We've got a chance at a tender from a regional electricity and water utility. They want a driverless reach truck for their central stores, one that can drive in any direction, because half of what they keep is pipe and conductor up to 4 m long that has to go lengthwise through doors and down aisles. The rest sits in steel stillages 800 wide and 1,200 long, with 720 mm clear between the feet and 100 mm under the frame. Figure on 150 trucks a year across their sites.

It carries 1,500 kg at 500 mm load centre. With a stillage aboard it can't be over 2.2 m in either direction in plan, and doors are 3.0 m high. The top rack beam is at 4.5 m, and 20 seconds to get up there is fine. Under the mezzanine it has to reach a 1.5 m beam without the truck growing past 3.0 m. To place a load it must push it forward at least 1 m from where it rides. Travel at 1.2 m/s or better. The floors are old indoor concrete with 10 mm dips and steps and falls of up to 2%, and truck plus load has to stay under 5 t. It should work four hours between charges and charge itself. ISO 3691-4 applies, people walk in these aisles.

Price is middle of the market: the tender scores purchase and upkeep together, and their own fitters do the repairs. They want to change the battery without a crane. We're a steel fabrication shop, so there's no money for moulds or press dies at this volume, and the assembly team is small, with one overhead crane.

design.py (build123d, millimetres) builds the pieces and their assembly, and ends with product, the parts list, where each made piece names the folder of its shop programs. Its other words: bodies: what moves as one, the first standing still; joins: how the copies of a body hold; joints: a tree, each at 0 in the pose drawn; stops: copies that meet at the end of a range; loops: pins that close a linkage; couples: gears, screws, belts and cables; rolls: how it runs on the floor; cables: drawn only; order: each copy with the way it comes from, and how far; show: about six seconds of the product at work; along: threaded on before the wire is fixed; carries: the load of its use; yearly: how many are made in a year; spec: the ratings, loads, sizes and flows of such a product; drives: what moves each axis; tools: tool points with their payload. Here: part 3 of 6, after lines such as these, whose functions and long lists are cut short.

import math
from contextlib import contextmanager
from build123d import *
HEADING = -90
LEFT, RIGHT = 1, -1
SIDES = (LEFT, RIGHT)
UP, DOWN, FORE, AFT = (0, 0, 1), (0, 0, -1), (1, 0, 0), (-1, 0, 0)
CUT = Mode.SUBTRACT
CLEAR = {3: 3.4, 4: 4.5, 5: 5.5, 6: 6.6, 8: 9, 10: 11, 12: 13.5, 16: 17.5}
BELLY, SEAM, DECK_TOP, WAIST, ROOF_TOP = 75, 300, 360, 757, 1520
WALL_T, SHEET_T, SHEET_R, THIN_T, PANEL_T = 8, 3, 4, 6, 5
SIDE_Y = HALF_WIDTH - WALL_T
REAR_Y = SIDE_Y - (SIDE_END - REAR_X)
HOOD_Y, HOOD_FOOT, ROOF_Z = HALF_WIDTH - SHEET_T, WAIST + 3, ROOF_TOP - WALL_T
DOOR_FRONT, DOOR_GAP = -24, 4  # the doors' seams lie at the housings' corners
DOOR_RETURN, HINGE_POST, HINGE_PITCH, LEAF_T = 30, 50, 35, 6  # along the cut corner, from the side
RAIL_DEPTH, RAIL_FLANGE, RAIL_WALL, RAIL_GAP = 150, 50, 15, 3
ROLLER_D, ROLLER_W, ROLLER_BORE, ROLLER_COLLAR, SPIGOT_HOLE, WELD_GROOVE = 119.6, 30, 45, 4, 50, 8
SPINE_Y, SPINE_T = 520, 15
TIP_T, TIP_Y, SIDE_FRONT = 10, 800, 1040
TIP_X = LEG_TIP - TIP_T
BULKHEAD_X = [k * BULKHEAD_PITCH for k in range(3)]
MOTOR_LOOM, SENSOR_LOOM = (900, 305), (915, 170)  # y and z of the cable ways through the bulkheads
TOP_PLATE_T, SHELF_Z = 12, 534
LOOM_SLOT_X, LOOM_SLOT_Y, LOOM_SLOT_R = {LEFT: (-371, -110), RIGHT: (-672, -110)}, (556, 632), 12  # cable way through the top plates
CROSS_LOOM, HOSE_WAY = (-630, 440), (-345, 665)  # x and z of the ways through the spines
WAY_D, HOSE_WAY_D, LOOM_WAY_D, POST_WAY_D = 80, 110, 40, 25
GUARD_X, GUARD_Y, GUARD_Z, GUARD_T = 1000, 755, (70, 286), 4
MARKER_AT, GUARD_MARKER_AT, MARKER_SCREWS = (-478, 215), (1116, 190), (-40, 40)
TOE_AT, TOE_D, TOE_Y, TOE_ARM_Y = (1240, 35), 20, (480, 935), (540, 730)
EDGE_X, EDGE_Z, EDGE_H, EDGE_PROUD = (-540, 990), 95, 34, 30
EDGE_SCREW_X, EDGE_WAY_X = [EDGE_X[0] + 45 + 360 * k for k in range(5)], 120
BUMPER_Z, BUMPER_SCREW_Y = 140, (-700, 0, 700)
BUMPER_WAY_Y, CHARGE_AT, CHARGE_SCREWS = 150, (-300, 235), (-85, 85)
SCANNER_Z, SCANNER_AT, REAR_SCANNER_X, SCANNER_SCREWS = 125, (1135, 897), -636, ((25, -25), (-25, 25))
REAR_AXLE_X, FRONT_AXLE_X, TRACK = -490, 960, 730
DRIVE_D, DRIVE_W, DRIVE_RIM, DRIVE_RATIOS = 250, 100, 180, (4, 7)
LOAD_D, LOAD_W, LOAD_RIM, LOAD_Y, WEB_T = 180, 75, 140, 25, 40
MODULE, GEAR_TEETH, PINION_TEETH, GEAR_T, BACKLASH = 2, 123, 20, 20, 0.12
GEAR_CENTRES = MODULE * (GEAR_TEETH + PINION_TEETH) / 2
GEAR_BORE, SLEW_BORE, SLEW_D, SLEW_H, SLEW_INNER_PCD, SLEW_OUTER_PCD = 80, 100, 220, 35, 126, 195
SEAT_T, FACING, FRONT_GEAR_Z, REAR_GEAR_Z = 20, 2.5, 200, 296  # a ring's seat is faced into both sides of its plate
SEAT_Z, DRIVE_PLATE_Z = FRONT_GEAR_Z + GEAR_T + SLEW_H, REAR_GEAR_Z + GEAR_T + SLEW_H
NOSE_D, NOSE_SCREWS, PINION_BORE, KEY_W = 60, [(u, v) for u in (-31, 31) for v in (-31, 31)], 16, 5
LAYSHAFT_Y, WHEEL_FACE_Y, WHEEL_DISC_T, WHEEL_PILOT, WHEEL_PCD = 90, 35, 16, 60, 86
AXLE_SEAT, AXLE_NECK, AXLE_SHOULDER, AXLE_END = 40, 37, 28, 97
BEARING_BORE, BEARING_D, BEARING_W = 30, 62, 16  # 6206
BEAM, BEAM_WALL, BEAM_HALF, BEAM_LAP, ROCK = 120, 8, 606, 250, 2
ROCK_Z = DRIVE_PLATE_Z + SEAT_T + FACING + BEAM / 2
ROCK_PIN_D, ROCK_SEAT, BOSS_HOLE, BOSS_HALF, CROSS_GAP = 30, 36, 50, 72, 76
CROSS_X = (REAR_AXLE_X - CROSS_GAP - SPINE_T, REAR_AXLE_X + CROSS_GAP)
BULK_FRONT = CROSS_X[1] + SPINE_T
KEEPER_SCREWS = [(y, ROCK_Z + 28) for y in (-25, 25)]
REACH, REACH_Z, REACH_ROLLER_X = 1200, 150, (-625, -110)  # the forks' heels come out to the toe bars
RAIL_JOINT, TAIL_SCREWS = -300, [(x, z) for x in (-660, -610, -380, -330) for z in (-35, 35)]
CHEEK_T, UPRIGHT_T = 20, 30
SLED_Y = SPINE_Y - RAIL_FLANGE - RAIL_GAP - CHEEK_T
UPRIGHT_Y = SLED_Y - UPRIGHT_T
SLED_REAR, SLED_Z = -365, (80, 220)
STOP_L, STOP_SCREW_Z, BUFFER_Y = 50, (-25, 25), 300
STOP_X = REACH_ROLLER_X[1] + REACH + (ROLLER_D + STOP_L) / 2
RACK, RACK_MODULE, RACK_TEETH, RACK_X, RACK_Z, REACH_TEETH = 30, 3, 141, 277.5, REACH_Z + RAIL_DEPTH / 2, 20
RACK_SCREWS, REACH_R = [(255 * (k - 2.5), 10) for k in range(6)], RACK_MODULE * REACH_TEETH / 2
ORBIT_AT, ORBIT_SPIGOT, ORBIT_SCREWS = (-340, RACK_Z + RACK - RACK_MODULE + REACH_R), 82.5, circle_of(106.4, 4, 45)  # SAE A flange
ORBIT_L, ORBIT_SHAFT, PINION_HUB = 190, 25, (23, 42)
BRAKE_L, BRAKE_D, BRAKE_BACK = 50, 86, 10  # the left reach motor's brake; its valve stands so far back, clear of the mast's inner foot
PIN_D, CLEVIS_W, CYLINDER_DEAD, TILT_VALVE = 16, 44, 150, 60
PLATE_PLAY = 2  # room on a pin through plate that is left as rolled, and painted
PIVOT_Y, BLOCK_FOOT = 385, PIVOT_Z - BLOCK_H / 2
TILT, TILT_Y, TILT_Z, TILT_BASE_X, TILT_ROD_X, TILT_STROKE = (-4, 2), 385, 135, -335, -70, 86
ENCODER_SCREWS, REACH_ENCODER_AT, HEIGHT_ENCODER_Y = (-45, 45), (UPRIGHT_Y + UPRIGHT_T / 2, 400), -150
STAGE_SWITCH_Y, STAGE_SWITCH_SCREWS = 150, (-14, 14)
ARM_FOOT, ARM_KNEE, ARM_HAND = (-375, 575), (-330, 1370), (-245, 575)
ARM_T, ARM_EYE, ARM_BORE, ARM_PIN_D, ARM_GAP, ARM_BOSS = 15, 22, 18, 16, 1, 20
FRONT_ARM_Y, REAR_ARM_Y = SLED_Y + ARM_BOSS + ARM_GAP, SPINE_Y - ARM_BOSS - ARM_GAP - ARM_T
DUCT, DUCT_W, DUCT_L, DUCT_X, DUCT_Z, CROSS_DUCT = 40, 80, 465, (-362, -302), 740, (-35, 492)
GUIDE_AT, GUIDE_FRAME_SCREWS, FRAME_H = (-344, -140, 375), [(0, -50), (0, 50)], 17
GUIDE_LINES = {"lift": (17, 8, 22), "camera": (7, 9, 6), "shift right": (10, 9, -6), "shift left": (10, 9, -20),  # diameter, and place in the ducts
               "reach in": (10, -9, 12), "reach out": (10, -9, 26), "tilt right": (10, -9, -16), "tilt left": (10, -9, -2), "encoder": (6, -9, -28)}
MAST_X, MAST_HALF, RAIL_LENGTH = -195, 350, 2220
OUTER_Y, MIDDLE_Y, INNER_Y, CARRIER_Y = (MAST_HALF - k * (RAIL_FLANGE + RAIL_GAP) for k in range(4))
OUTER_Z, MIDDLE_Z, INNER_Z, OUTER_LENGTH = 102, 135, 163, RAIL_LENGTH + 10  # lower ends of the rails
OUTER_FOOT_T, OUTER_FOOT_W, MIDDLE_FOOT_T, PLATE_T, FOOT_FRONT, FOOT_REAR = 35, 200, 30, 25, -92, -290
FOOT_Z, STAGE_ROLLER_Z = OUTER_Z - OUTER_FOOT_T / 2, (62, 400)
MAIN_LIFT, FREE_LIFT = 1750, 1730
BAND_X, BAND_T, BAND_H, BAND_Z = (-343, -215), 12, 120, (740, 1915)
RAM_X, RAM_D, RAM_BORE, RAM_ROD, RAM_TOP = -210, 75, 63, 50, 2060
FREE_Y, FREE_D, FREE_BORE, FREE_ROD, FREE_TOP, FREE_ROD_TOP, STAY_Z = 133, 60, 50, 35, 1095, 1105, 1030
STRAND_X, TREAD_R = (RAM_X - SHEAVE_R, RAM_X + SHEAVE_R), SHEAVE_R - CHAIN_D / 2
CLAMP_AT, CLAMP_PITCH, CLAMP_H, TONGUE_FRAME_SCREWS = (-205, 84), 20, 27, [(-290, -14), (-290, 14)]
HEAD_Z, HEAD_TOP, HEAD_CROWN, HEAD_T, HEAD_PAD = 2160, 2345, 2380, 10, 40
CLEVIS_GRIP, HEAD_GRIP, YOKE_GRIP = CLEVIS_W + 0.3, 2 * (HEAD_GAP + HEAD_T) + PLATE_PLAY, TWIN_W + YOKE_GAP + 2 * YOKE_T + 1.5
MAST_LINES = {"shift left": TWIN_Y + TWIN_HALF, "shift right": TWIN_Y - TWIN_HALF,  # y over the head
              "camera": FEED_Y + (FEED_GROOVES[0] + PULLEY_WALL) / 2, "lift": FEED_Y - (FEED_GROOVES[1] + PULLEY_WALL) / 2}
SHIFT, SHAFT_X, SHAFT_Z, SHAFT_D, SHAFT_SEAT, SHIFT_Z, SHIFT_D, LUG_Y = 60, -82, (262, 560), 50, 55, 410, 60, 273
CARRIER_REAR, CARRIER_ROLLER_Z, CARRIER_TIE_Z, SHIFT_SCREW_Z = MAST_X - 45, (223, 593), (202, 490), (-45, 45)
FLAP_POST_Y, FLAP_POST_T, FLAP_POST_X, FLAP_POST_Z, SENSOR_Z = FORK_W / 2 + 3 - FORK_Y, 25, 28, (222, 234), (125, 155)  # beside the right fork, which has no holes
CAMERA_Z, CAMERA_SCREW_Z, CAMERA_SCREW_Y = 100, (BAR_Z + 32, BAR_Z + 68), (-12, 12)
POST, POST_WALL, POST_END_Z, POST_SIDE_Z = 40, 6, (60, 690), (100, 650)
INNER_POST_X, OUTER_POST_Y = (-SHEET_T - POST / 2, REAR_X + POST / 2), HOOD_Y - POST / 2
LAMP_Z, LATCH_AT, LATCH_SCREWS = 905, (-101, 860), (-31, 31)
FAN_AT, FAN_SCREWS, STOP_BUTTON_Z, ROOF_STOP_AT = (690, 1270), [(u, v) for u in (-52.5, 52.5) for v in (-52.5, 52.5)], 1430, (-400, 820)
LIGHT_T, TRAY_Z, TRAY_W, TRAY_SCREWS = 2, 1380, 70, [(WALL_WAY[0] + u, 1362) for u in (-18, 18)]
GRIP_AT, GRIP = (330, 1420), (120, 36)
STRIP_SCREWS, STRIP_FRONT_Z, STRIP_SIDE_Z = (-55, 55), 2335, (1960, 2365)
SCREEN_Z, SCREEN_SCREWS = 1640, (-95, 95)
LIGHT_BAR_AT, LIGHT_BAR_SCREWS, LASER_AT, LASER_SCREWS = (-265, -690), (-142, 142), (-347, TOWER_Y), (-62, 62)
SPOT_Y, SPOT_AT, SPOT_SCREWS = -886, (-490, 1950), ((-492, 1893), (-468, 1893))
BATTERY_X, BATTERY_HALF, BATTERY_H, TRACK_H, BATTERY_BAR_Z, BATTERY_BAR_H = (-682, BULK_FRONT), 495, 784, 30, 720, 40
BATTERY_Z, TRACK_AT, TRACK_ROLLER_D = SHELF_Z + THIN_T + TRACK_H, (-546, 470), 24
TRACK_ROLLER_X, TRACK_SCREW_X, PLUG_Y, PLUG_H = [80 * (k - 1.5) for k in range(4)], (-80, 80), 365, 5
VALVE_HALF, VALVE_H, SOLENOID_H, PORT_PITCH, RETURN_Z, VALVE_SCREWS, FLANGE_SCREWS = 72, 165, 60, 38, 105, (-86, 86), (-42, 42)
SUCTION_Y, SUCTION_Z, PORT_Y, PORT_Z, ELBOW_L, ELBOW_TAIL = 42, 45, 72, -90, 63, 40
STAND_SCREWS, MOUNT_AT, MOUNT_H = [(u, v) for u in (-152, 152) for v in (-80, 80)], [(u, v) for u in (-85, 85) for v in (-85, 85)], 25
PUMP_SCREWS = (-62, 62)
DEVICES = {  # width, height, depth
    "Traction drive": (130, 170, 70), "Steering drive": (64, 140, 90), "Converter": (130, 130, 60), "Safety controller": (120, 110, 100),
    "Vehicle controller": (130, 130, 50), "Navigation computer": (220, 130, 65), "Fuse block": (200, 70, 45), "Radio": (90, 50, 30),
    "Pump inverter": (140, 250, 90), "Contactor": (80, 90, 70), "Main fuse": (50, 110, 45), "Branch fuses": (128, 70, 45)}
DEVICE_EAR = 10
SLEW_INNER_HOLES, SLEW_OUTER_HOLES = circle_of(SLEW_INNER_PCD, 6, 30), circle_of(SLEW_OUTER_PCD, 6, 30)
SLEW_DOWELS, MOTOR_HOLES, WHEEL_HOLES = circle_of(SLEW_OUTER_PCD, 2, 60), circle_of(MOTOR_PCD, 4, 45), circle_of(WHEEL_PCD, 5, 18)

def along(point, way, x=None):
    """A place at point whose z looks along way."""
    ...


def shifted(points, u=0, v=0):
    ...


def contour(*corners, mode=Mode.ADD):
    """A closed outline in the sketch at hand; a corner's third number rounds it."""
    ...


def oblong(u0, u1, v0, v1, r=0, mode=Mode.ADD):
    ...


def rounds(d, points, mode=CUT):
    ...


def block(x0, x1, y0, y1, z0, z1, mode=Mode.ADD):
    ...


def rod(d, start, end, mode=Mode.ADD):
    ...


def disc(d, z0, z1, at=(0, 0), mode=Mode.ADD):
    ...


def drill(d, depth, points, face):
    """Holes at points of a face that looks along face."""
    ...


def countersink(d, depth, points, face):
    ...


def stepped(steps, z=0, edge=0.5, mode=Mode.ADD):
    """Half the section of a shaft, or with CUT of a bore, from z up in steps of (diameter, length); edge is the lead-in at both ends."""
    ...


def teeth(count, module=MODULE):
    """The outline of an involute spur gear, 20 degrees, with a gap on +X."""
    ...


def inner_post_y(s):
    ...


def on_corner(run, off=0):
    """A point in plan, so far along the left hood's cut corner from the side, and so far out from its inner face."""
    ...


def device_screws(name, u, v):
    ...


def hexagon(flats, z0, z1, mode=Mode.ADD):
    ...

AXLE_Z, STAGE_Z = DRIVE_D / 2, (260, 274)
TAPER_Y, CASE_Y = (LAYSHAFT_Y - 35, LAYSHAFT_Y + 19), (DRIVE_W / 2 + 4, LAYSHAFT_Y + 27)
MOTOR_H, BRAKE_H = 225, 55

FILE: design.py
def make_traction_brake():
    with BuildPart() as p:
        with BuildSketch(Plane.XZ):
            stepped([(127, 10), (116, 6), (127, BRAKE_H - 16)], 0, 1)
            stepped([(20.4, BRAKE_H)], 0, 0, CUT)
        revolve()
    return p.part


def make_traction_encoder():
    with BuildPart() as p:
        disc(58, 0, 32)
        disc(20.4, 0, 14, mode=CUT)
        rod(14, (0, 0, 22), (0, -42, 22))
    return p.part


NOSE_L = SEAT_T + SLEW_H


def steering_nose():
    disc(NOSE_D - 0.05, 3 - NOSE_L, 0)
    block(-40, 40, -40, 40, 0, 10)
    drill(CLEAR[6], 10, [(*h, 10) for h in NOSE_SCREWS], UP)
    disc(22.1, -NOSE_L, -12, mode=CUT)
    disc(40.1, -40.1, -19.9, mode=CUT)


def make_rear_steering_motor():
    with BuildPart() as p:
        disc(66, 10, 90)
        block(-30, 30, -30, 30, 90, 215)
        disc(52, 215, 245)
        block(30, 44, -14, 14, 180, 208)
        steering_nose()
        for h in NOSE_SCREWS:
            disc(14, 90, 215, h, CUT)
    return p.part


def make_front_steering_motor():
    with BuildPart() as p:
        block(-24, 24, -26, 26, 10, 73)
        rod(44, (0, 26, 43), (0, 44, 43))
        block(-30, 30, 44, 150, 13, 73)
        rod(52, (0, 150, 43), (0, 172, 43))
        block(-44, 44, 116, 144, 29, 57)
        steering_nose()
    return p.part


def make_steering_shaft():
    end = 0.5 - NOSE_L - GEAR_T
    with BuildPart() as p:
        with BuildSketch(Plane.XZ):
            stepped([(PINION_BORE - 0.02, GEAR_T - 0.5), (22, NOSE_L - 40), (40, 20), (22, 7)], end)
        revolve()
        block(0, PINION_BORE / 2 + 2, 0.01 - KEY_W / 2, KEY_W / 2 - 0.01, end + 1, -NOSE_L)
        disc(6, end, end + 16, mode=CUT)
    return p.part


def clevis(x, way):
    """A fork about a pin at x, with its root toward way."""
    root = x + way * 42
    rod(36, (x, -CLEVIS_W / 2, 0), (x, CLEVIS_W / 2, 0))
    block(x, root, -CLEVIS_W / 2, CLEVIS_W / 2, -18, 18)
    block(x - way * 20, x + way * 27, -(CHEEK_T + PLATE_PLAY) / 2, (CHEEK_T + PLATE_PLAY) / 2, -18, 18, CUT)
    rod(PIN_D, (x, -CLEVIS_W / 2, 0), (x, CLEVIS_W / 2, 0), CUT)


def make_tilt_barrel():  # 40/25, along X from its base pin, with its counterbalance valve on top
    with BuildPart() as p:
        clevis(0, 1)
        rod(50, (30, 0, 0), (95 + TILT_STROKE, 0, 0))
        block(32, 78, -16, 16, 15, TILT_VALVE)
        rod(40, (45, 0, 0), (65 + TILT_STROKE, 0, 0), CUT)
        rod(25.1, (45, 0, 0), (95 + TILT_STROKE, 0, 0), CUT)
    return p.part


def make_tilt_rod():
    with BuildPart() as p:
        rod(39.9, (45, 0, 0), (65, 0, 0))
        rod(25, (65, 0, 0), (CYLINDER_DEAD + TILT_STROKE - 40, 0, 0))
        clevis(CYLINDER_DEAD + TILT_STROKE, -1)
    return p.part


def orbit_motor(brake=0):  # z = 0 is the flange, and the shaft points to +Z; the counterbalance valve sits on its far end, and a brake of this length behind the flange
    end, back = ORBIT_L + brake, BRAKE_BACK if brake else 0
    with BuildPart() as p:
        with BuildSketch():
            RectangleRounded(96, 96, 10)
            rounds(CLEAR[10], ORBIT_SCREWS)
        extrude(amount=-14)
        disc(ORBIT_SPIGOT - 0.06, 0, 6)
        disc(78, 40 - end, -14)
        if brake:
            disc(BRAKE_D, -14 - brake, -14)
        block(-24 - back, 24 - back, -24, 24, -end, 40 - end)
        disc(ORBIT_SHAFT + 0.1, -90 - brake, 6, mode=CUT)
        disc(50.1, -80.1 - brake, -19.9, mode=CUT)
    return p.part


def orbit_shaft(brake=0):
    with BuildPart() as p:
        with BuildSketch(Plane.XZ):
            stepped([(ORBIT_SHAFT - 0.02, 8), (50, 60 + brake), (ORBIT_SHAFT - 0.02, 80)], -88 - brake)
        revolve()
        block(0, ORBIT_SHAFT / 2 + 3, -3.99, 3.99, PINION_HUB[0] + 2, 57)  # DIN 6885 key
    return p.part


def make_reach_motor():
    return orbit_motor()


def make_reach_shaft():
    return orbit_shaft()


def make_braked_motor():
    return orbit_motor(BRAKE_L)


def make_braked_shaft():
    return orbit_shaft(BRAKE_L)


def make_reach_pinion():  # z = 0 is the motor's flange
    (low, high), x = PINION_HUB, -ORBIT_SHAFT / 2
    with BuildPart() as p:
        with BuildSketch(Plane.XY.offset(high)):
            teeth(REACH_TEETH, RACK_MODULE)
        extrude(amount=RACK - 1)
        disc(45, low, high)
        disc(ORBIT_SHAFT, low, high + RACK, mode=CUT)
        block(0, ORBIT_SHAFT / 2 + 3.3, -4, 4, low, high + RACK, CUT)
        rod(6, (x + 2, 0, (low + high) / 2), (-25, 0, (low + high) / 2), CUT)
    return p.part


def make_reach_rack():  # about the middle of the edge where it lies on the rail and against the spine; a tooth stands there
    pitch, slope = math.pi * RACK_MODULE, math.tan(math.radians(20))
    tip, root = (pitch - BACKLASH) / 4 - RACK_MODULE * slope, (pitch - BACKLASH) / 4 + 1.25 * RACK_MODULE * slope
    end, floor = RACK_TEETH * pitch / 2, RACK - 2.25 * RACK_MODULE
    flanks = [((k - RACK_TEETH // 2) * pitch + u, z) for k in range(RACK_TEETH) for u, z in ((-root, floor), (-tip, RACK), (tip, RACK), (root, floor))]
    with BuildPart() as p:
        with BuildSketch(Plane.XZ):
            contour((-end, 0), (end, 0), (end, floor), *flanks[::-1], (-end, floor))
        extrude(amount=RACK)
        drill(CLEAR[8], RACK, [(x, -RACK, z) for x, z in RACK_SCREWS], (0, -1, 0))
        drill(14, 9, [(x, -RACK, z) for x, z in RACK_SCREWS], (0, -1, 0))
    return p.part


def ram_barrel(d, bore, rod_d, length, stroke):
    with BuildPart() as p:
        disc(d, 0, length)
        disc(bore, 30, 55 + stroke, mode=CUT)
        disc(rod_d + 0.1, 30, length, mode=CUT)
        disc(12, 0, 22, mode=CUT)
    return p.part


def ram_rod(bore, rod_d, length):
    with BuildPart() as p:
        disc(bore - 0.1, 30, 55)
        disc(rod_d, 55, length)
        disc(12, length - 26, length, mode=CUT)
    return p.part


def make_main_barrel():
    return ram_barrel(RAM_D, RAM_BORE, RAM_ROD, RAM_TOP - OUTER_Z, MAIN_LIFT)


def make_main_rod():
    return ram_rod(RAM_BORE, RAM_ROD, HEAD_Z - OUTER_Z)


def make_free_barrel():
    return ram_barrel(FREE_D, FREE_BORE, FREE_ROD, FREE_TOP - INNER_Z, FREE_LIFT / 2)


def make_free_rod():
    return ram_rod(FREE_BORE, FREE_ROD, FREE_ROD_TOP - INNER_Z)


def make_shift_barrel():  # 50/25, along z, about its middle
    with BuildPart() as p:
        disc(SHIFT_D, -CARRIER_Y, CARRIER_Y)
        with BuildSketch(Plane.XY.offset(CARRIER_Y)):
            SlotOverall(116, SHIFT_D + 4)
            rounds(CLEAR[8], [(u, 0) for u in SHIFT_SCREW_Z])
        extrude(amount=10)
        disc(50, -SHIFT - 15, SHIFT + 15, mode=CUT)
        disc(25.1, -CARRIER_Y, CARRIER_Y + 10, mode=CUT)
    return p.part


def make_shift_rod():  # one end is screwed to the frame, and the other stands 4 clear of it
    with BuildPart() as p:
        disc(25, -LUG_Y, LUG_Y - 4)
        disc(49.9, -15, 15)
        disc(12, -LUG_Y, 26 - LUG_Y, mode=CUT)
    return p.part


# ---------------------------------------------------------------- bought hydraulics and electrics


def make_battery():
    (rear, front), z = BATTERY_X, BATTERY_Z
    top = z + BATTERY_H
    with BuildPart() as p:
        block(rear, front, -BATTERY_HALF, BATTERY_HALF, z, top)
        block(rear + 5, front - 5, 5 - BATTERY_HALF, BATTERY_HALF - 5, top - 70, top, CUT)
        with Locations(((rear + front) / 2, 0, top - 64)), GridLocations(136, 81, 2, 12):
            Box(132, 78, 12)
            Cylinder(14, 44)
        drill(30, BATTERY_HALF, [((rear + front) / 2 + u, 0, top - 24) for u in (-70, 70)], (0, 1, 0))
        block(rear + 50, front - 50, PLUG_Y - 22, PLUG_Y + 22, top - 70, top + PLUG_H)
    return p.part


def make_pump_motor():
    with BuildPart() as p:
        with BuildSketch():
            RectangleRounded(210, 210, 20)
            rounds(CLEAR[8], MOUNT_AT)
        extrude(amount=14)
        disc(180, 14, 330)
        with Locations((0, 0, 290)), PolarLocations(90, 16):
            Box(10, 8, 70)
        block(-35, 35, -112, -80, 180, 235)
        disc(50.1, 0, 20, mode=CUT)
        drill(8, 14, [(u, 0, 0) for u in PUMP_SCREWS], DOWN)
    return p.part


def make_gear_pump():
    with BuildPart() as p:
        with BuildSketch():
            SlotOverall(148, 84)
            rounds(CLEAR[8], [(u, 0) for u in PUMP_SCREWS])
        extrude(amount=-12)
        disc(50, 0, 8)
        block(-44, 44, -52, 52, -125, -12)
        rod(44, (0, -PORT_Y, PORT_Z), (0, PORT_Y, PORT_Z))
        drill(33, 18, [(0, PORT_Y, PORT_Z)], (0, 1, 0))
    return p.part


def make_suction_elbow():
    with BuildPart() as p:
        disc(33, -16, 0)
        hexagon(41, 0, 12)
        disc(36, 12, ELBOW_L + 18)
        rod(32, (0, 0, ELBOW_L), (ELBOW_TAIL, 0, ELBOW_L))
    return p.part


def make_rubber_mount():
    with BuildPart() as p:
        disc(40, 0, MOUNT_H)
        disc(8, -WALL_T - 2, 0)
        disc(8, MOUNT_H - 13, MOUNT_H, mode=CUT)
    return p.part


def tank_fitting(head, high, deep):
    with BuildPart() as p:
        with BuildSketch():
            SlotOverall(106, head + 4)
            rounds(CLEAR[8], [(u, 0) for u in FLANGE_SCREWS])
        extrude(amount=10)
        disc(head, 10, high)
        disc(54, -deep, 0)
    return p.part


def make_return_filter():
    with BuildPart() as p:
        add(tank_fitting(66, RETURN_Z + 22, 290))
        disc(24, RETURN_Z + 22, RETURN_Z + 38)
    return p.part


def make_suction_strainer():
    with BuildPart() as p:
        add(tank_fitting(58, 70, 325))
        rod(44, (0, 0, SUCTION_Z), (0, SUCTION_Y, SUCTION_Z))
        drill(33, 18, [(0, SUCTION_Y, SUCTION_Z)], (0, 1, 0))
    return p.part


def make_filler_cap():
    with BuildPart() as p:
        disc(24, -TIP_T, 0)
        disc(36, 0, 34)
        disc(5, -130, -TIP_T)
    return p.part


def make_valve_block():  # its eight ports face +X, far enough apart for their nuts and a spanner
    with BuildPart() as p:
        block(-VALVE_HALF - 26, VALVE_HALF + 26, -36, 36, 0, 12)
        block(-VALVE_HALF, VALVE_HALF, -40, 40, 0, VALVE_H)
        drill(CLEAR[8], 12, [(u, 0, 12) for u in VALVE_SCREWS], UP)
        with Locations((0, 0, VALVE_H + 25)), GridLocations(35, 42, 4, 2):
            Cylinder(16, 50)
            Cylinder(8, 2 * SOLENOID_H - 50)
    return p.part


def device(name, fins=0):
    """A boxed unit on z = 0 with an ear at each end and a row of sockets on its face"""
    w, h, d = DEVICES[name]
    with BuildPart() as p:
        block(-w / 2, w / 2, -h / 2 - 2 * DEVICE_EAR, h / 2 + 2 * DEVICE_EAR, 0, 3)
        block(-w / 2, w / 2, -h / 2, h / 2, 3, d)
        drill(CLEAR[5], 3, [(*hole, 3) for hole in device_screws(name, 0, 0)], UP)
        if fins:
            with Locations((0, h / 6, d)), GridLocations(w / fins, 1, fins, 1):
                Box(w / fins / 2, h / 2, 16, mode=CUT)
        with Locations((0, 14 - h / 2, d)), GridLocations(30, 1, max(1, w // 32), 1):
            Box(22, 14, 20)
    return p.part


def make_traction_drive():
    return device("Traction drive", 8)


def make_steering_drive():
    return device("Steering drive", 4)


def make_converter():
    return device("Converter", 8)


def make_safety_controller():
    return device("Safety controller")


def make_vehicle_controller():
    return device("Vehicle controller")


def make_navigation_computer():
    return device("Navigation computer", 12)


def make_fuse_block():
    return device("Fuse block")


def make_radio():
    return device("Radio")


def make_pump_inverter():
    return device("Pump inverter", 8)


def make_contactor():
    return device("Contactor")


def make_main_fuse():
    return device("Main fuse")


def make_branch_fuses():
    return device("Branch fuses")


def make_hose_clamp():  # DIN 3015-3 twin clamp with its cover plate; the hoses run along X
    with BuildPart() as p:
        block(-15, 15, -18, 18, 0, CLAMP_H + 3)
        drill(10, 15, [(0, s * CLAMP_PITCH / 2, CLAMP_H / 2) for s in SIDES], FORE)
        drill(CLEAR[6], CLAMP_H + 3, [(0, 0, 0)], UP)
    return p.part


def entry_frame(sides, lines, fixings):
    """A split frame whose rubber inserts grip each of the lines (diameter, x, y)"""
    with BuildPart() as p:
        with BuildSketch():
            oblong(*sides, 5)
            for d, x, y in lines:
                rounds(d, [(x, y)])
            rounds(CLEAR[5], fixings)
        extrude(amount=FRAME_H)
    return p.part


def make_guide_frame():
    return entry_frame((-21, 21, -58, 58), GUIDE_LINES.values(), GUIDE_FRAME_SCREWS)


def make_mast_frame():
    lines = [(GUIDE_LINES[name][0], y) for name, y in MAST_LINES.items()]
    return entry_frame((-297, -254, -31, 31), [(d - 0.4, RAM_X - TREAD_R - d / 2, y) for d, y in lines], TONGUE_FRAME_SCREWS)


def grommet(d):
    """For a hole of diameter d in a wall below z = 0"""
    with BuildPart() as p:
        with BuildSketch(Plane.XZ):
            contour((d / 2 - 2, -5), (d / 2 - 0.5, -5), (d / 2, -4), (d / 2, 0), (d / 2 + 4, 0), (d / 2 + 4, 2.5, 1), (d / 2 - 2, 2.5, 2))
        revolve()
    return p.part


def make_large_grommet():
    return grommet(WAY_D)


def make_hose_grommet():
    return grommet(HOSE_WAY_D)


def make_loom_grommet():
    return grommet(LOOM_WAY_D)


def make_small_grommet():
    return grommet(POST_WAY_D)


def slot_trim(s):
    """Edge trim round a top plate's cable way, on z = 0"""
    (x0, x1), (y0, y1) = LOOM_SLOT_X[s], sorted(s * y for y in LOOM_SLOT_Y)
    with BuildPart() as p:
        for grow, high in ((3, 2.5), (0, -TOP_PLATE_T)):
            with BuildSketch():
                oblong(x0 - grow, x1 + grow, y0 - grow, y1 + grow, LOOM_SLOT_R + grow)
                oblong(x0 + 1.5, x1 - 1.5, y0 + 1.5, y1 - 1.5, LOOM_SLOT_R - 1.5, CUT)
            extrude(amount=high)
    return p.part


def make_left_trim():
    return slot_trim(LEFT)


def make_right_trim():
    return slot_trim(RIGHT)


def make_tube_plug():
    with BuildPart() as p:
        with BuildSketch():
            RectangleRounded(60, 40, 4)
        extrude(amount=4)
        with BuildSketch():
            RectangleRounded(56, 36, 2)
        extrude(amount=-12)
    return p.part

def make_fan():
    with BuildPart() as p:
        block(-60, 60, -60, 60, 0, 38)
        disc(112, 0, 38, mode=CUT)
        disc(44, 2, 36)
        with Locations((0, 0, 19)), PolarLocations(38, 5):
            Box(40, 30, 2, rotation=(35, 0, 0))
        drill(4, 12, [(*h, 0) for h in FAN_SCREWS], DOWN)
    return p.part


def make_safety_scanner():  # hangs from z = 0
    with BuildPart() as p:
        with BuildSketch():
            RectangleRounded(100, 100, 14)
        extrude(amount=-55)
        with Locations((0, 0, -72)):
            Cone(36, 45, 34)
        disc(14, 0, 16)
        drill(5, 10, [(*h, 0) for h in SCANNER_SCREWS], UP)
    return p.part


def make_navigation_laser():
    with BuildPart() as p:
        with BuildSketch():
            SlotOverall(146, 90, rotation=90)
            rounds(CLEAR[5], [(0, v) for v in LASER_SCREWS])
        extrude(amount=6)
        with BuildSketch(Plane.XZ):
            stepped([(100, 104), (84, 36), (96, 14)], 6, 2)
        revolve()
    return p.part


def make_light_bar():
    with BuildPart() as p:
        block(-30, 30, -130, 130, 0, 98)
        fillet(p.edges().group_by(Axis.Z)[-1] + p.edges().filter_by(Axis.Z), 16)
        block(-14, 14, -152, 152, 0, 4)
        drill(CLEAR[5], 4, [(0, v, 4) for v in LIGHT_BAR_SCREWS], UP)
    return p.part


def flat_lamp(length, width, high, screws):
    with BuildPart() as p:
        with BuildSketch():
            SlotOverall(length, width)
        extrude(amount=high)
        fillet(p.edges().group_by(Axis.Z)[-1], high / 2)
        drill(CLEAR[4], high, [(u, 0, high) for u in screws], UP)
        drill(9, high - 6, [(u, 0, high) for u in screws], UP)
    return p.part


def make_marker_lamp():
    return flat_lamp(112, 50, 14, MARKER_SCREWS)


def make_strip_lamp():
    return flat_lamp(136, 34, 12, STRIP_SCREWS)


def panel_device(head, high, stem=34):
    """A 22 mm panel device: head on z = 0, threaded barrel below."""
    with BuildPart() as p:
        with BuildSketch(Plane.XZ):
            contour((0, -stem), (11, -stem), (11, 0), (head / 2, 0), (head / 2, high, high * 0.6), (0, high))
        revolve()
    return p.part


def make_signal_lamp():
    return panel_device(68, 16)


def make_reset_button():
    return panel_device(30, 8)


def make_antenna():
    return panel_device(56, 18)


def make_key_switch():
    with BuildPart() as p:
        add(panel_device(30, 8))
        block(-10, 10, -1, 1, 8, 28)
    return p.part


def make_stop_button():
    with BuildPart() as p:
        add(panel_device(30, 6))
        disc(18, 6, 16)
        with BuildSketch(Plane.XZ):
            contour((0, 16), (20, 16), (20, 28, 9), (0, 28))
        revolve()
    return p.part


def make_hood_handle():  # the cup of a door's latch
    with BuildPart() as p:
        with BuildSketch():
            RectangleRounded(78, 50, 6)
            rounds(CLEAR[3], [(u, 0) for u in LATCH_SCREWS])
        extrude(amount=3)
        block(-22, 22, -16, 16, -16, 0)
        disc(20, -SHEET_T - POST + 0.2, -16)
        block(-20, 20, -14, 14, -14, 3, CUT)
        disc(12.1, -SHEET_T - POST, 0, mode=CUT)
    return p.part


def make_latch_wing():  # with its spindle
    grip = SHEET_T + POST
    with BuildPart() as p:
        disc(12, -grip, -13.8)
        disc(20, -13.8, -11)
        block(-12, 12, -2.5, 2.5, -11, 2)
        block(-4, 4, -4, 4, -grip - 3.8, -grip)
        disc(5, -grip - 4, -grip + 8, mode=CUT)
    return p.part


def make_latch_tongue():  # it points to +Y, behind the front post
    with BuildPart() as p:
        with BuildSketch(Plane.XY.offset(-SHEET_T - POST)):
            oblong(-10, 10, -10, DOOR_FRONT - LATCH_AT[0], 8)
            Rectangle(8.1, 8.1, mode=CUT)
        extrude(amount=-4)
    return p.part


def hinge_leaf(s, knuckles):
    """A leaf about its pin, Z; it lies to side s in X, on a skin at y = -LEAF_T"""
    with BuildPart() as p:
        block(s * (LEAF_T + 0.3), s * 28, -LEAF_T, 0, -30, 30)
        for low, high in knuckles:
            disc(2 * LEAF_T - 0.4, low, high)
            block(0, s * 10, -LEAF_T + 0.2, 0, low, high)
    return p.part


def make_hinge_leaf():
    with BuildPart() as p:
        add(hinge_leaf(1, [(-30, -15.1), (15.1, 30)]))
        disc(6, -30, 30)
        countersink(6, LEAF_T, [(HINGE_POST - DOOR_RETURN - DOOR_GAP / 2, 0, s * HINGE_PITCH / 2) for s in SIDES], (0, 1, 0))
    return p.part


def make_door_leaf():
    with BuildPart() as p:
        add(hinge_leaf(-1, [(-15, 15)]))
        disc(6.1, -30, 30, mode=CUT)
    return p.part


def make_cover_grip():  # edge trim round a hand hole, on z = 0
    length, width = GRIP
    with BuildPart() as p:
        for grow, high in ((4, 3), (0, -LIGHT_T - 4)):
            with BuildSketch():
                SlotOverall(length + 2 * grow, width + 2 * grow)
                SlotOverall(length - 6, width - 6, mode=CUT)
            extrude(amount=high)
    return p.part


def make_tower_knob():
    with BuildPart() as p:
        with BuildSketch(Plane.XZ):
            contour((0, -8), (3, -8), (3, 0), (8, 0), (6, 18), (12.5, 22, 2), (12.5, 30, 5), (0, 30))
        revolve()
    return p.part


def make_touch_screen():
    with BuildPart() as p:
        block(-105, 105, -20, 20, 0, 6)
        with BuildSketch():
            RectangleRounded(172, 124, 10)
        extrude(amount=32)
        block(-74, 74, -50, 50, 30, 32, CUT)
        drill(CLEAR[4], 6, [(u, 0, 6) for u in SCREEN_SCREWS], UP)
    return p.part


def make_spot_lamp():  # y = 0 is the face of its lug
    x, z = SPOT_AT
    with BuildPart() as p:
        rod(76, (x - 32, 0, z), (x + 32, 0, z))
        fillet(p.edges().filter_by(GeomType.CIRCLE), 16)
        block(x - 12, x + 32, -4, 0, SPOT_SCREWS[0][1] - 10, z)
        drill(CLEAR[5], 4, [(u, 0, v) for u, v in SPOT_SCREWS], (0, 1, 0))
    return p.part


def make_pallet_camera():
    with BuildPart() as p:
        with BuildSketch():
            RectangleRounded(34, 90, 8)
        extrude(amount=24)
        drill(16, 2, [(0, v, 24) for v in (-32, 32)], UP)
        drill(CLEAR[4], 24, [(0, v, 24) for v in CAMERA_SCREW_Y], UP)
        drill(8, 14, [(0, v, 24) for v in CAMERA_SCREW_Y], UP)
    return p.part


def make_flap_switch():
    with BuildPart() as p:
        block(0, 8, -12, 12, SENSOR_Z[0] - 8, SENSOR_Z[1] + 8)
        drill(CLEAR[4], 8, [(8, 0, z) for z in SENSOR_Z], FORE)
        drill(8, 4, [(8, 0, z) for z in SENSOR_Z], FORE)
    return p.part


def make_wire_encoder():
    with BuildPart() as p:
        block(-17, 17, -54, 54, 0, 4)
        disc(34, 0, 44)
        block(-17, 17, -34, 34, 4, 44)
        drill(CLEAR[5], 4, [(0, v, 4) for v in ENCODER_SCREWS], UP)
    return p.part


def make_stage_switch():  # its head stands 3 off the middle stage's foot
    with BuildPart() as p:
        block(-15, 15, -22, 22, 0, 4)
        block(-15, 42, -8, 8, 3, 18)
        drill(CLEAR[5], 4, [(0, v, 4) for v in STAGE_SWITCH_SCREWS], UP)
    return p.part


def make_side_edge():  # y = 0 is its back. It stands proud of all steel and lamps, and above the scanners' plane
    half = EDGE_H / 2
    with BuildPart() as p:
        with BuildSketch(Plane.YZ.offset(EDGE_X[0])):
            contour((0, half), (0, -half), (EDGE_PROUD, -half, 12), (EDGE_PROUD, half, 12))
        extrude(amount=EDGE_X[1] - EDGE_X[0])
        drill(CLEAR[6], EDGE_PROUD, [(x, EDGE_PROUD, 0) for x in EDGE_SCREW_X], (0, 1, 0))
        drill(12, EDGE_PROUD - 6, [(x, EDGE_PROUD, 0) for x in EDGE_SCREW_X], (0, 1, 0))
    return p.part


def make_charging_contacts():
    with BuildPart() as p:
        with BuildSketch():
            RectangleRounded(200, 70, 8)
            rounds(CLEAR[6], [(u, 0) for u in CHARGE_SCREWS])
        extrude(amount=6)
        block(-72, 72, -30, 30, 6, 18)
        with Locations((0, 0, 19)), GridLocations(72, 1, 2, 1):
            Box(56, 46, 4)
    return p.part


def make_rear_edge():
    with BuildPart() as p:
        with BuildSketch(Plane.XZ):
            contour((0, -25), (0, 25), (-30, 25, 14), (-30, -25, 14))
        extrude(amount=REAR_Y - 30, both=True)
        drill(CLEAR[6], 30, [(-30, y, 0) for y in BUMPER_SCREW_Y], AFT)
        drill(12, 24, [(-30, y, 0) for y in BUMPER_SCREW_Y], AFT)
    return p.part


# ---------------------------------------------------------------- the assembly plan: each copy's place, body, joins and way in

places, bodies, joins, joints, couples, stops, loops, drives, wheels, order = {}, {"chassis": []}, [], [], [], [], [], [], [], []
bench = {"at": Rot(0, 0, HEADING), "body": "chassis", "steps": order}
NAMED = {LEFT: "left", RIGHT: "right"}


def point(*xyz):
    return [round(v, 3) for v in (bench["at"] * Pos(*xyz)).position]


def direction(way):
    return [round(v, 4) for v in (bench["at"] * Pos(*way)).position - bench["at"].position]


def copy(name, at, body=None, **joined):
    places.setdefault(name, []).append(bench["at"] * at)
    this = f"{name}-{len(places[name])}"
    bodies.setdefault(body or bench["body"], []).append(this)
    joins.extend([this, other, how] for how, others in joined.items() for other in ([others] if isinstance(others, str) else others))
    return this


def step(copies, way=None, travel=60):
    """way is the side that the copies come from, or a list of moves from their place outward."""
    if isinstance(way, list):
        bench["steps"].append({"put": copies, "path": [direction(move) for move in way]})
    else:
        bench["steps"].append({"put": copies, "from": direction(way), "travel": travel} if way else {"put": copies})


def fit(name, at=Location(), way=None, travel=60, body=None, **joined):
    this = copy(name, at, body, **joined)
    step([this], way, travel)
    return this


def screws(kind, d, length, points, face, way=None):
    """Every screw takes a medium thread-locker, and those in the tank's lid a thread sealant."""
    step([copy(f"{kind} screw M{d}x{length}", along(p, face)) for p in points], way or face, length + 5)


@contextmanager
def working(at=Location(), body=None):
    before = dict(bench)
    bench.update(at=bench["at"] * at, body=body or bench["body"])
    yield
    bench.update(before)


@contextmanager
def aside(name, way, travel, at=Location(), body=None):
    """What is fitted in here is built aside, and then goes in as one."""
    steps = []
    with working(at, body):
        bench["steps"] = steps
        yield
    bench["steps"].append({"group": name, "steps": steps})
    step(["@" + name], way, travel)


def joint(name, kind, on, moves, at, axis, span=None, **words):
    joints.append({"name": name, "type": kind, "on": on, "moves": moves, "at": point(*at), "axis": direction(axis), **({"range": list(span)} if span else {}), **words})


def side_at(s, y, t):
    """For a plate drawn from the side, from |y| outward."""
    return Pos(0, s * (y + t / 2), 0)


def plan_at(s, z, t):
    """For a plate drawn from above, from z upward; the right one is turned over."""
    return Pos(0, 0, z + t / 2) * Rot(0 if s == LEFT else 180, 0, 0)


def end_at(s, x, t):
    """For a plate drawn from the front, from x forward; the right one is turned round."""
    return Pos(x + t / 2, 0, 0) * Rot(0, 0, 0 if s == LEFT else 180)


def out(s):
    return (0, s, 0)


def roller_pins(plate, s, y, spots):
    return [(fit("Roller pin", along((x, s * y, z), out(s)), out(s), 15, weld=plate), s, (x, s * y, z)) for x, z in spots]  # welded from behind, 8 deep


def rollers(pins):
    rings = []
    for stub, s, at in pins:
        name = f"roller {len(places.get('Roller ring', ())) + 1}"
        hub = copy("Roller hub", along(at, out(s)), press=stub)
        rings.append(copy("Roller ring", along(at, out(s)), name))
        step([hub, rings[-1]], out(s), 30)
        fit("Roller shim", along(at, out(s)), out(s), 15)  # picked to leave 0.5 of side play at the rails' narrowest, as welded
        fit("Thrust pad", along(at, out(s)), out(s), 15, press=hub)
        joint(name, "hinge", bench["body"], name, (at[0], at[1] + s * (ROLLER_COLLAR + ROLLER_W / 2), at[2]), (0, 1, 0))
    return rings


def pinned(name, grip, head, way, onward=()):
    """A headed pin that points along way from head."""
    return fit(name, along(head, way), [tuple(-Vector(way) * (grip + 10)), *onward]), Vector(head) + Vector(way) * (grip + 0.05)


def sheave_pin(name, grip, head, way, onward, shim=None):
    stem, groove = pinned(name, grip, head, way, onward)
    over_the_end = [tuple(Vector(way) * 8), (200, 0, 0)]
    if shim:
        fit(shim, along(Vector(head) + Vector(way) * (grip - PLATE_PLAY), way), over_the_end)  # picked to leave 0.5 of end play, as welded
    fit("Pin ring", along(groove, way, FORE), over_the_end, snap=stem)


def tilt_pin(x, s, clip_way):
    stem, groove = pinned("Clevis pin", CLEVIS_GRIP, (x, s * (TILT_Y - CLEVIS_W / 2), TILT_Z), out(s))
    fit("Pin clip", along(groove, out(s), tuple(-v for v in clip_way)), clip_way, 30, snap=stem)


# A hydraulic drive's "brake" is its load-holding valve; the reach also has a spring brake, in its left motor
def tilt_cylinder(s):
    """It is pinned to the carriage, and its rod's fork closes a loop on the mast."""
    base, tube, ram = (TILT_BASE_X, s * TILT_Y, TILT_Z), f"{NAMED[s]} tilt barrel", f"{NAMED[s]} tilt rod"
    drawn = TILT_ROD_X - TILT_BASE_X - CYLINDER_DEAD - TILT_STROKE
    pair = [copy("Tilt barrel", Pos(base), tube), copy("Tilt rod", Pos(base) * Pos(drawn, 0, 0), ram)]
    step(pair, FORE, 60)
    tilt_pin(TILT_BASE_X, s, UP)
    joint(tube, "hinge", "carriage", tube, base, (0, 1, 0))
    joint(ram, "slide", tube, ram, (TILT_BASE_X + 100, *base[1:]), FORE, (-drawn, TILT_STROKE - drawn))
    loops.append({"between": [ram, "mast"], "at": point(TILT_ROD_X, *base[1:]), "axis": direction((0, 1, 0))})
    return pair


def panel_mount(name, at, face, t):
    """A 22 mm device through a wall of thickness t, with its ring nut."""
    fit(name, along(at, face), face, 40)
    back = tuple(-v for v in face)
    fit("Panel nut", along(Vector(at) - Vector(face) * t, back), back, 35)


def line_hole(size, wall, at, face):
    fit(f"{size} grommet", along(at, face), face, 12, press=wall)


def entry(name, at, fixings):
    with working(at):
        fit(name, Location(), UP, 25)
        screws("Cap", 5, 25, [(*h, FRAME_H) for h in fixings], UP)


def lamp(name, at, face, length_way, holes):
    fit(name, along(at, face, length_way), face, 20)
    screws("Cap", 4, 10, [Vector(at) + Vector(face) * 6 + Vector(length_way) * u for u in holes], face)


def weld_chassis():
    front = fit("Cross plate", end_at(LEFT, CROSS_X[1], SPINE_T))
    spines = {s: fit("Spine", side_at(s, SPINE_Y, SPINE_T), out(s), weld=front) for s in SIDES}
    rear = fit("Cross plate", end_at(LEFT, CROSS_X[0], SPINE_T), AFT, 140, weld=spines.values())
    shelf = fit("Rear shelf", plan_at(LEFT, SCANNER_Z, THIN_T), AFT, 130, weld=rear)
    skirt = fit("Rear skirt", Location(), AFT, 160, weld=[*spines.values(), shelf])
    fit("Battery shelf", plan_at(LEFT, SHELF_Z, THIN_T), UP, 240, weld=[front, rear, *spines.values()])
    fit("Battery stop", Pos(BULK_FRONT + TIP_T / 2, 0, WAIST - BATTERY_BAR_H / 2), UP, weld=spines.values())
    duct_at = (BULK_FRONT + DUCT / 2, *CROSS_DUCT)
    duct = fit("Hose duct", along(duct_at, (0, 1, 0), FORE), FORE, weld=front)
    fit("Arm boss", along((ARM_FOOT[0], -SPINE_Y, ARM_FOOT[1]), (0, 1, 0)), (0, 1, 0), 30, weld=spines[RIGHT])
    ways, tops, latch_posts = [], {}, {}
    for s, spine in spines.items():
        hand = NAMED[s].title()
        fit("Reach rail", Pos(0, s * SPINE_Y, REACH_Z) * Rot(0 if s == LEFT else 180, 0, 0), out(-s), weld=spine)
        bulkheads = [fit("Bulkhead", end_at(s, x, SPINE_T), out(s), weld=spine) for x in BULKHEAD_X]
        floors = [fit("Leg floor", Pos(x + SPINE_T, 0, BELLY + THIN_T / 2) * (Location() if s == LEFT else Rot(180, 0, 0)), DOWN, weld=[spine, *bulkheads[k:k + 2]]) for k, x in enumerate(BULKHEAD_X[:2])]
        seat = fit("Wheel seat", Pos(FRONT_AXLE_X, s * TRACK, 0) * plan_at(s, SEAT_Z, SEAT_T), UP, 120, weld=[spine, bulkheads[2]])
        side = fit("Side plate", side_at(s, SIDE_Y, WALL_T), out(s), weld=[*bulkheads, *floors, seat, skirt])
        tip = fit("Tip plate", end_at(s, TIP_X, TIP_T), FORE, weld=[spine, seat])
        fit("Corner shelf", plan_at(s, SCANNER_Z, THIN_T), DOWN, 110, weld=[side, tip])
        ways += [("Loom", plate, (x + SPINE_T, s * y, z), FORE) for plate, x in zip(bulkheads, BULKHEAD_X) for y, z in (MOTOR_LOOM, SENSOR_LOOM)]
        ways += [(size, spine, (x, s * SPINE_Y, z), out(-s)) for size, (x, z) in (("Large", CROSS_LOOM), ("Hose", HOSE_WAY))]
        wall = fit(f"{hand} wall", Location(), UP, 480, weld=[spine, side])
        top = tops[hand] = fit(f"{hand} top plate", plan_at(s, WAIST - TOP_PLATE_T, TOP_PLATE_T), UP, weld=[spine, side, wall])
        posts = [fit("Post", Pos(x, s * y, WAIST) * Rot(0, 0, s * turn), UP, weld=top)
                 for x, y, turn in [*[(x, inner_post_y(s), 0) for x in INNER_POST_X], (*on_corner(HINGE_POST, -POST / 2), -45), (INNER_POST_X[0], OUTER_POST_Y, 0)]]
        latch_posts[s] = posts[-1]
        fit(f"{hand} roof", plan_at(LEFT, ROOF_Z, WALL_T), UP, weld=posts)
        arms = [fit("Toe arm", side_at(s, y, THIN_T), FORE, weld=tip) for y in TOE_ARM_Y]
        fit("Toe bar", along((TOE_AT[0], s * TOE_Y[0], TOE_AT[1]), out(s)), out(s), 480, weld=arms)
    duct_mouths(duct, duct_at, (0, 1, 0))
    for way in ways:
        line_hole(*way)
    for hand, top in tops.items():
        fit(f"{hand} trim", Pos(0, 0, WAIST), UP, 20, press=top)
    return spines, latch_posts


def slewing(z, on, moves):
    """Gear and slewing ring on a pilot at height z."""
    gear = fit("Steering gear", Pos(0, 0, z), UP, 20, moves)
    step([copy("Slewing inner", Pos(0, 0, z + GEAR_T), moves), copy("Slewing outer", Pos(0, 0, z + GEAR_T), on)], UP, 20)
    screws("Cap", 10, 50, [(*h, z + GEAR_T + SLEW_H - 16) for h in SLEW_INNER_HOLES], UP)
    return gear


def steering(name, motor, top, on, gear, turn=0):
    """The ring's screws, and the geared servo with its pinion, on a plate whose top face is at top."""
    screws("Cap", 10, 40, [(*h, top) for h in SLEW_OUTER_HOLES], UP)
    mesh = Rot(0, 0, 180 + 180 / PINION_TEETH)  # a tooth stands in the gear's gap
    with aside(f"{name} servo", UP, 100, Pos(GEAR_CENTRES, 0, top), f"{name} pinion"):
        pair = [copy(motor, Rot(0, 0, turn), on), copy("Steering shaft", mesh)]
        step(pair)
        pinion = fit("Steering pinion", Pos(0, 0, -NOSE_L - GEAR_T) * mesh, DOWN, 25)
        fit("Pinion washer", Pos(0, 0, -NOSE_L - GEAR_T - SHEET_T), DOWN, 10)
        screws("Cap", 6, 16, [(0, 0, -NOSE_L - GEAR_T - SHEET_T)], DOWN)
    screws("Cap", 6, 25, [(*h, top + 10) for h in shifted(NOSE_SCREWS, GEAR_CENTRES)], UP)
    joint(name, "hinge", on, name, (0, 0, top - SEAT_T - SLEW_H / 2), UP, (-180, 180))
    joint(f"{name} pinion", "hinge", on, f"{name} pinion", (GEAR_CENTRES, 0, top - 30), UP)
    couples.append({"follows": f"{name} pinion", "drive": name, "ratio": -GEAR_TEETH / PINION_TEETH, "between": [pinion, gear]})
    drives.append({"joint": name, "by": pair, "rated": 230, "peak": 460, "speed": 84})  # 1.27 N m x 35 x 6.15 x 0.85


def drive_unit(s):
    side, top = NAMED[s], DRIVE_PLATE_Z + SEAT_T
    steer, wheel, rotor, layshaft = f"{side} rear steer", f"{side} drive", f"{side} rotor", f"{side} layshaft"
    axle = along((0, 0, AXLE_Z), (0, 1, 0), FORE)
    with aside(f"{side} drive unit", DOWN, 60, Rot(0, 0, 0 if s == RIGHT else 180), steer):  # the gearbox lies inboard of its wheel
        case, first, second, output = copy("Gearbox case", Location()), copy("Gearbox input", Location(), rotor), copy("Gearbox layshaft", Location(), layshaft), copy("Gearbox output", axle, wheel)
        step([case, first, second, output, *[copy("Taper bearing", axle * Pos(0, 0, y)) for y in TAPER_Y]])
        wheels.append([wheel, copy("Drive tyre", axle, wheel)])
        step([copy("Drive hub", axle, wheel), wheels[-1][1]], (0, -1, 0), 120)
        with working(axle, wheel):
            screws("Cap", 12, 30, [(*h, WHEEL_FACE_Y - WHEEL_DISC_T) for h in WHEEL_HOLES], DOWN)
        joint(layshaft, "hinge", steer, layshaft, (0, LAYSHAFT_Y, 230), UP)
        joint(wheel, "hinge", steer, wheel, (0, 80, AXLE_Z), (0, -s, 0))
        with working(Rot(0, 0, 0 if s == RIGHT else 180)):
            gear = slewing(REAR_GEAR_Z, "axle", steer)
    steering(steer, "Rear steering motor", top, "axle", gear)
    with working(Pos(0, 0, top) * Rot(0, 0, 0 if s == RIGHT else 180)):
        motor = [copy("Traction stator", Location()), copy("Traction rotor", Location(), rotor)]
        step([*motor, *[copy("Motor bearing", Pos(0, 0, z)) for z in (15, MOTOR_H - 30)], copy("Traction brake", Pos(0, 0, MOTOR_H)), copy("Traction encoder", Pos(0, 0, MOTOR_H + BRAKE_H))], UP, 140)
        screws("Cap", 8, 30, [(*h, 14) for h in MOTOR_HOLES], UP)
        joint(rotor, "hinge", "axle", rotor, (0, 0, 100), UP)
    couples.append({"follows": layshaft, "drive": wheel, "ratio": s * DRIVE_RATIOS[1], "between": [second, output], "unit": True})
    couples.append({"follows": rotor, "drive": layshaft, "ratio": -DRIVE_RATIOS[0], "between": [first, second], "unit": True})
    drives.append({"joint": wheel, "by": motor, "rated": 126, "peak": 315, "speed": 640, "brake": True, "with": steer})  # 5 N m x 28 x 0.9


def rear_axle(spines):
    middle = Pos(REAR_AXLE_X, 0, ROCK_Z)
    with aside("rear axle", DOWN, 760, body="axle"):
        beam = fit("Axle beam", middle)
        boss = fit("Axle boss", middle * along((0, 0, 0), FORE), FORE, 150, weld=beam)
        for s in SIDES:
            plate = fit("Drive plate", Pos(REAR_AXLE_X, s * TRACK, 0) * plan_at(s, DRIVE_PLATE_Z, SEAT_T), DOWN, weld=beam)
            fit("Beam cap", middle * along((0, s * BEAM_HALF, 0), out(s), UP), UP, 130, weld=beam)
            for k in SIDES:
                fit("Axle gusset", middle * Pos(0, s * BEAM_HALF, -BEAM / 2) * end_at(s, (k * (BEAM + BAND_T) - BAND_T) / 2, BAND_T), UP, 130, weld=[beam, plate])
        for s in SIDES:
            fit("Rock bush", middle * along((s * BOSS_HALF, 0, 0), (-s, 0, 0)), (s, 0, 0), 50, press=boss)
        for s in SIDES:
            with working(Pos(REAR_AXLE_X, s * TRACK, 0)):
                drive_unit(s)
    fit("Rock pin", along((CROSS_X[0], 0, ROCK_Z), AFT), AFT, 200)
    fit("Pin keeper", end_at(LEFT, CROSS_X[0] - THIN_T, THIN_T), UP, 20)
    screws("Cap", 8, 20, [(CROSS_X[0] - THIN_T, *h) for h in KEEPER_SCREWS], AFT)
    joint("rock", "hinge", "chassis", "axle", (REAR_AXLE_X, 0, ROCK_Z), FORE, (-ROCK, ROCK), holds_by="load")  # the floor holds it, with both drive wheels on it
    stops.extend({"joint": "rock", "at": s * ROCK, "between": [beam, spines[s]]} for s in SIDES)


def front_unit(s):
    steer = f"{NAMED[s]} front steer"
    with aside(f"{steer} unit", DOWN, 280, body=steer):
        table = fit("Turntable", Pos(0, 0, FRONT_GEAR_Z))
        web = fit("Wheel web", Pos(0, 0, LOAD_D / 2), DOWN, weld=table)
        axle = fit("Load axle", along((0, 0, LOAD_D / 2), (0, 1, 0)), (0, 1, 0), 120, press=web)
        for k in SIDES:
            wheel = f"load wheel {len(places.get('Load hub', ())) + 1}"
            with working(along((0, 0, LOAD_D / 2), out(k))):
                with aside(wheel, UP, 90, body=wheel):
                    hub, tread = copy("Load hub", Pos(0, 0, LOAD_Y)), copy("Load tyre", Pos(0, 0, LOAD_Y + LOAD_W / 2))
                    step([hub, tread])
                    wheels.append([wheel, tread])
                    for z, way in ((AXLE_SHOULDER, DOWN), (AXLE_END - BEARING_W, UP)):
                        step([copy("Bearing outer", Pos(0, 0, z), press=hub), copy("Bearing inner", Pos(0, 0, z), steer, press=axle)], way, 25)
                        if way == DOWN:
                            fit("Bearing spacer", Pos(0, 0, z + BEARING_W), UP, 65, steer)
                fit("Axle washer", Pos(0, 0, AXLE_END), UP, 10)
                screws("Cap", 10, 20, [(0, 0, AXLE_END + GUARD_T)], UP)
            joint(wheel, "hinge", steer, wheel, (0, k * (LOAD_Y + LOAD_W / 2), LOAD_D / 2), (0, 1, 0))
        gear = slewing(FRONT_GEAR_Z, "chassis", steer)
    steering(steer, "Front steering motor", SEAT_Z + SEAT_T, "chassis", gear, 0 if s == LEFT else 180)


def scanner(x, y, holes, way=None):
    fit("Safety scanner", Pos(x, y, SCANNER_Z) * Rot(0, 0, 0 if holes[0][0] * holes[0][1] < 0 else 90), DOWN, 130)
    screws("Cap", 5, 14, [(x + u, y + v, SCANNER_Z + THIN_T) for u, v in holes], UP, way)


def duct_mouths(duct, middle, way):
    for end in (Vector(way), -Vector(way)):
        fit("Duct mouth", along(Vector(middle) + end * (DUCT_L / 2), end, FORE), tuple(end), 15, press=duct)


def wire_encoder(x, y, z):
    fit("Wire encoder", along((x, y, z), FORE, UP), FORE, 20)
    screws("Cap", 5, 14, [(x + 4, y + v, z) for v in ENCODER_SCREWS], FORE)


def reach_track(s):
    """What is screwed to the inside of a spine, once the axle is in."""
    web = s * (SPINE_Y - RAIL_WALL)
    fit("Tail rail", Pos(0, s * SPINE_Y, REACH_Z) * Rot(0 if s == LEFT else 180, 0, 0), DOWN, 160)
    screws("Flat", 12, 30, [(x, web, REACH_Z + z) for x, z in TAIL_SCREWS], out(-s))
    rack = fit("Reach rack", Pos(RACK_X, s * SPINE_Y, RACK_Z) * Rot(0, 0, 0 if s == LEFT else 180), out(-s), 100)
    screws("Cap", 8, 35, [(x, s * (SPINE_Y - RACK + 9), z) for x, z in shifted(RACK_SCREWS, RACK_X, RACK_Z)], out(-s), [(0, -80 * s, 0), (1650, 0, 0)])
    return rack, fit("Reach buffer", along((BULK_FRONT, s * BUFFER_Y, REACH_Z), FORE), FORE, 20)


def reach_motor(s, rack):
    (x, z), name = ORBIT_AT, f"{NAMED[s]} reach pinion"
    flange = Pos(x, s * SLED_Y, z)
    mesh = flange * Rot(0, math.degrees((x - RACK_X) / REACH_R), 0) * along((0, 0, 0), out(s), DOWN)
    with aside(f"{NAMED[s]} reach motor", [(0, -105 * s, 0), (400, 0, 0)], None, body=name):
        kind = "Braked" if s == LEFT else "Reach"
        pair = [copy(f"{kind} motor", flange * along((0, 0, 0), out(s), FORE), "carriage"), copy(f"{kind} shaft", mesh)]
        step(pair)
        with working(mesh):
            pinion = fit("Reach pinion", Location(), UP, 50)
            screws("Set", 6, 10, [(-ORBIT_SHAFT / 2 - 9.99, 0, sum(PINION_HUB) / 2)], AFT)
    with working(body="carriage"):
        screws("Cap", 10, 30, [(u, s * (SLED_Y - 14), v) for u, v in shifted(ORBIT_SCREWS, x, z)], out(-s), [(0, -250 * s, 0), (1650, 0, 0)])
    joint(name, "hinge", "carriage", name, (x, s * (SLED_Y - 50), z), (0, 1, 0))
    couples.append({"follows": name, "drive": "reach", "ratio": math.degrees(1 / REACH_R), "between": [pinion, rack], "unit": True})
    return pair


def arm_pin(at, y, s, body, way=None):
    fit("Arm pin", along((at[0], y, at[1]), out(s)), way or out(s), 40, body)


def folding_arm():
    """Two links with their ducts, hung on the carriage's right upright."""
    for name, y, x, eyes in (("front", FRONT_ARM_Y, DUCT_X[1], [(ARM_HAND, RIGHT), (ARM_KNEE, LEFT)]), ("rear", REAR_ARM_Y, DUCT_X[0], [(ARM_FOOT, LEFT)])):
        with aside(f"{name} arm", out(RIGHT), 120, body=f"{name} arm"):
            link = fit(f"{name.title()} arm", side_at(RIGHT, y, ARM_T))
            duct_at = (x, DUCT_W / 2 - y, DUCT_Z + DUCT_L / 2)
            duct_mouths(fit("Hose duct", Pos(duct_at), out(LEFT), weld=link), duct_at, UP)
            for (u, z), s in eyes:
                fit("Arm bush", along((u, -y - ARM_T * (s == LEFT), z), out(s)), out(-s), 20, press=link)
        if name == "front":
            arm_pin(ARM_HAND, ARM_GAP - y, RIGHT, "carriage")
    arm_pin(ARM_KNEE, -REAR_ARM_Y, LEFT, "rear arm")
    joint("arm", "hinge", "chassis", "rear arm", (ARM_FOOT[0], -REAR_ARM_Y, ARM_FOOT[1]), (0, 1, 0))
    joint("knee", "hinge", "rear arm", "front arm", (ARM_KNEE[0], -FRONT_ARM_Y, ARM_KNEE[1]), (0, 1, 0))
    loops.append({"between": ["front arm", "carriage"], "at": point(ARM_HAND[0], -FRONT_ARM_Y, ARM_HAND[1]), "axis": direction((0, 1, 0))})


def reach_carriage():
    tracks = {s: reach_track(s) for s in SIDES}
    wire_encoder(BULK_FRONT, *REACH_ENCODER_AT)
    with aside("reach carriage", FORE, 1920, body="carriage"):
        beam, pins = fit("Carriage beam", end_at(LEFT, SLED_REAR - CHEEK_T, CHEEK_T)), []
        fit("Hose guide", Pos(0, GUIDE_AT[1], 0), FORE, weld=beam)
        for s in SIDES:
            fit("Tilt lug", Pos(TILT_BASE_X, s * TILT_Y, TILT_Z), FORE, weld=beam)
            upright = fit("Upright", side_at(s, UPRIGHT_Y, UPRIGHT_T), FORE, weld=beam)
            fit("Pivot seat", plan_at(s, BLOCK_FOOT - PLATE_T, PLATE_T), UP, weld=upright)
            with aside(f"{NAMED[s]} carriage side", out(s), 60):  # its pins are welded first: the upright covers the front one's groove
                side = fit("Carriage side", side_at(s, SLED_Y, CHEEK_T), weld=[beam, upright])
                pins += roller_pins(side, s, SLED_Y + CHEEK_T, [(x, REACH_Z) for x in REACH_ROLLER_X])
        fit("Arm boss", along((ARM_HAND[0], -SLED_Y, ARM_HAND[1]), out(RIGHT)), out(RIGHT), 30, weld=upright)
        rings = rollers(pins)
        entry("Guide frame", Pos(0, -WALL_T / 2, 0) * along(GUIDE_AT, out(RIGHT), FORE), GUIDE_FRAME_SCREWS)
        tilt_pair = [tilt_cylinder(s) for s in SIDES][-1]
        folding_arm()
    arm_pin(ARM_FOOT, ARM_BOSS - SPINE_Y, LEFT, "chassis", [(0, 200, 0), (1650, 0, 0)])
    for s, (rack, buffer) in tracks.items():
        web = s * (SPINE_Y - RAIL_WALL)
        stop = fit("End stop", along((STOP_X, web, REACH_Z), out(-s), UP), out(-s), 40)
        screws("Flat", 10, 30, [(STOP_X, web - s * CHEEK_T, REACH_Z + v) for v in STOP_SCREW_Z], out(-s))
        pair = reach_motor(s, rack)
    joint("reach", "slide", "chassis", "carriage", (sum(REACH_ROLLER_X) / 2, 0, REACH_Z), FORE, (0, REACH))
    stops.extend([{"joint": "reach", "at": 0, "between": [beam, buffer]}, {"joint": "reach", "at": REACH, "between": [rings[-1], stop]}])
    drives.append({"joint": "reach", "by": pair, "rated": 12000, "peak": 15000, "speed": 80, "brake": True})  # two of 160 cm3 at 80 bar, and at their port reliefs' 100, x 0.88, on a radius of 30
    drives.append({"joint": "tilt", "by": tilt_pair, "rated": 19800, "peak": 22300, "speed": 2, "brake": True})  # two 40/25 pulling at 160 and 180 bar, on an arm of 0.81 m


def rails(name, y, z, foot):
    return {s: fit(name, Pos(MAST_X, s * y, z) * Rot(0, 0, 0 if s == LEFT else 180), UP, weld=foot) for s in SIDES}


def stage_pins(pair, y, z):
    return [stub for s, rail in pair.items() for stub in roller_pins(rail, s, y, [(MAST_X, z + v) for v in STAGE_ROLLER_Z])]


def anchor(x, y, z):
    """A chain's end, screwed into a plate whose top face is at z, and locked."""
    with aside(f"anchor {len(places.get('Chain anchor', ())) + 1}", UP, 30):
        fit("Chain anchor", Pos(x, y, z))
        fit("Lock nut", Pos(x, y, z), DOWN, 30)


def adjuster(kind, x, y, z, t, nut_way):
    """A chain's end that is set by a nut under a plate of thickness t, and locked by one on top."""
    with aside(f"{kind.lower()} {len(places.get(kind, ())) + 1}", UP, 50):
        fit(kind, Pos(x, y, z))
        fit("Lock nut", Pos(x, y, z), DOWN, 55)
    fit("Anchor nut", along((x, y, z - t), DOWN), nut_way, 25)


def sheave(y, z, way, travel):
    name, at = f"sheave {len(places.get('Chain sheave', ())) + 1}", along((RAM_X, y, z), (0, 1, 0))
    step([copy("Sheave hub", at), copy("Chain sheave", at, name)], way, travel)
    joint(name, "hinge", bench["body"], name, (RAM_X, y, z), (0, 1, 0))
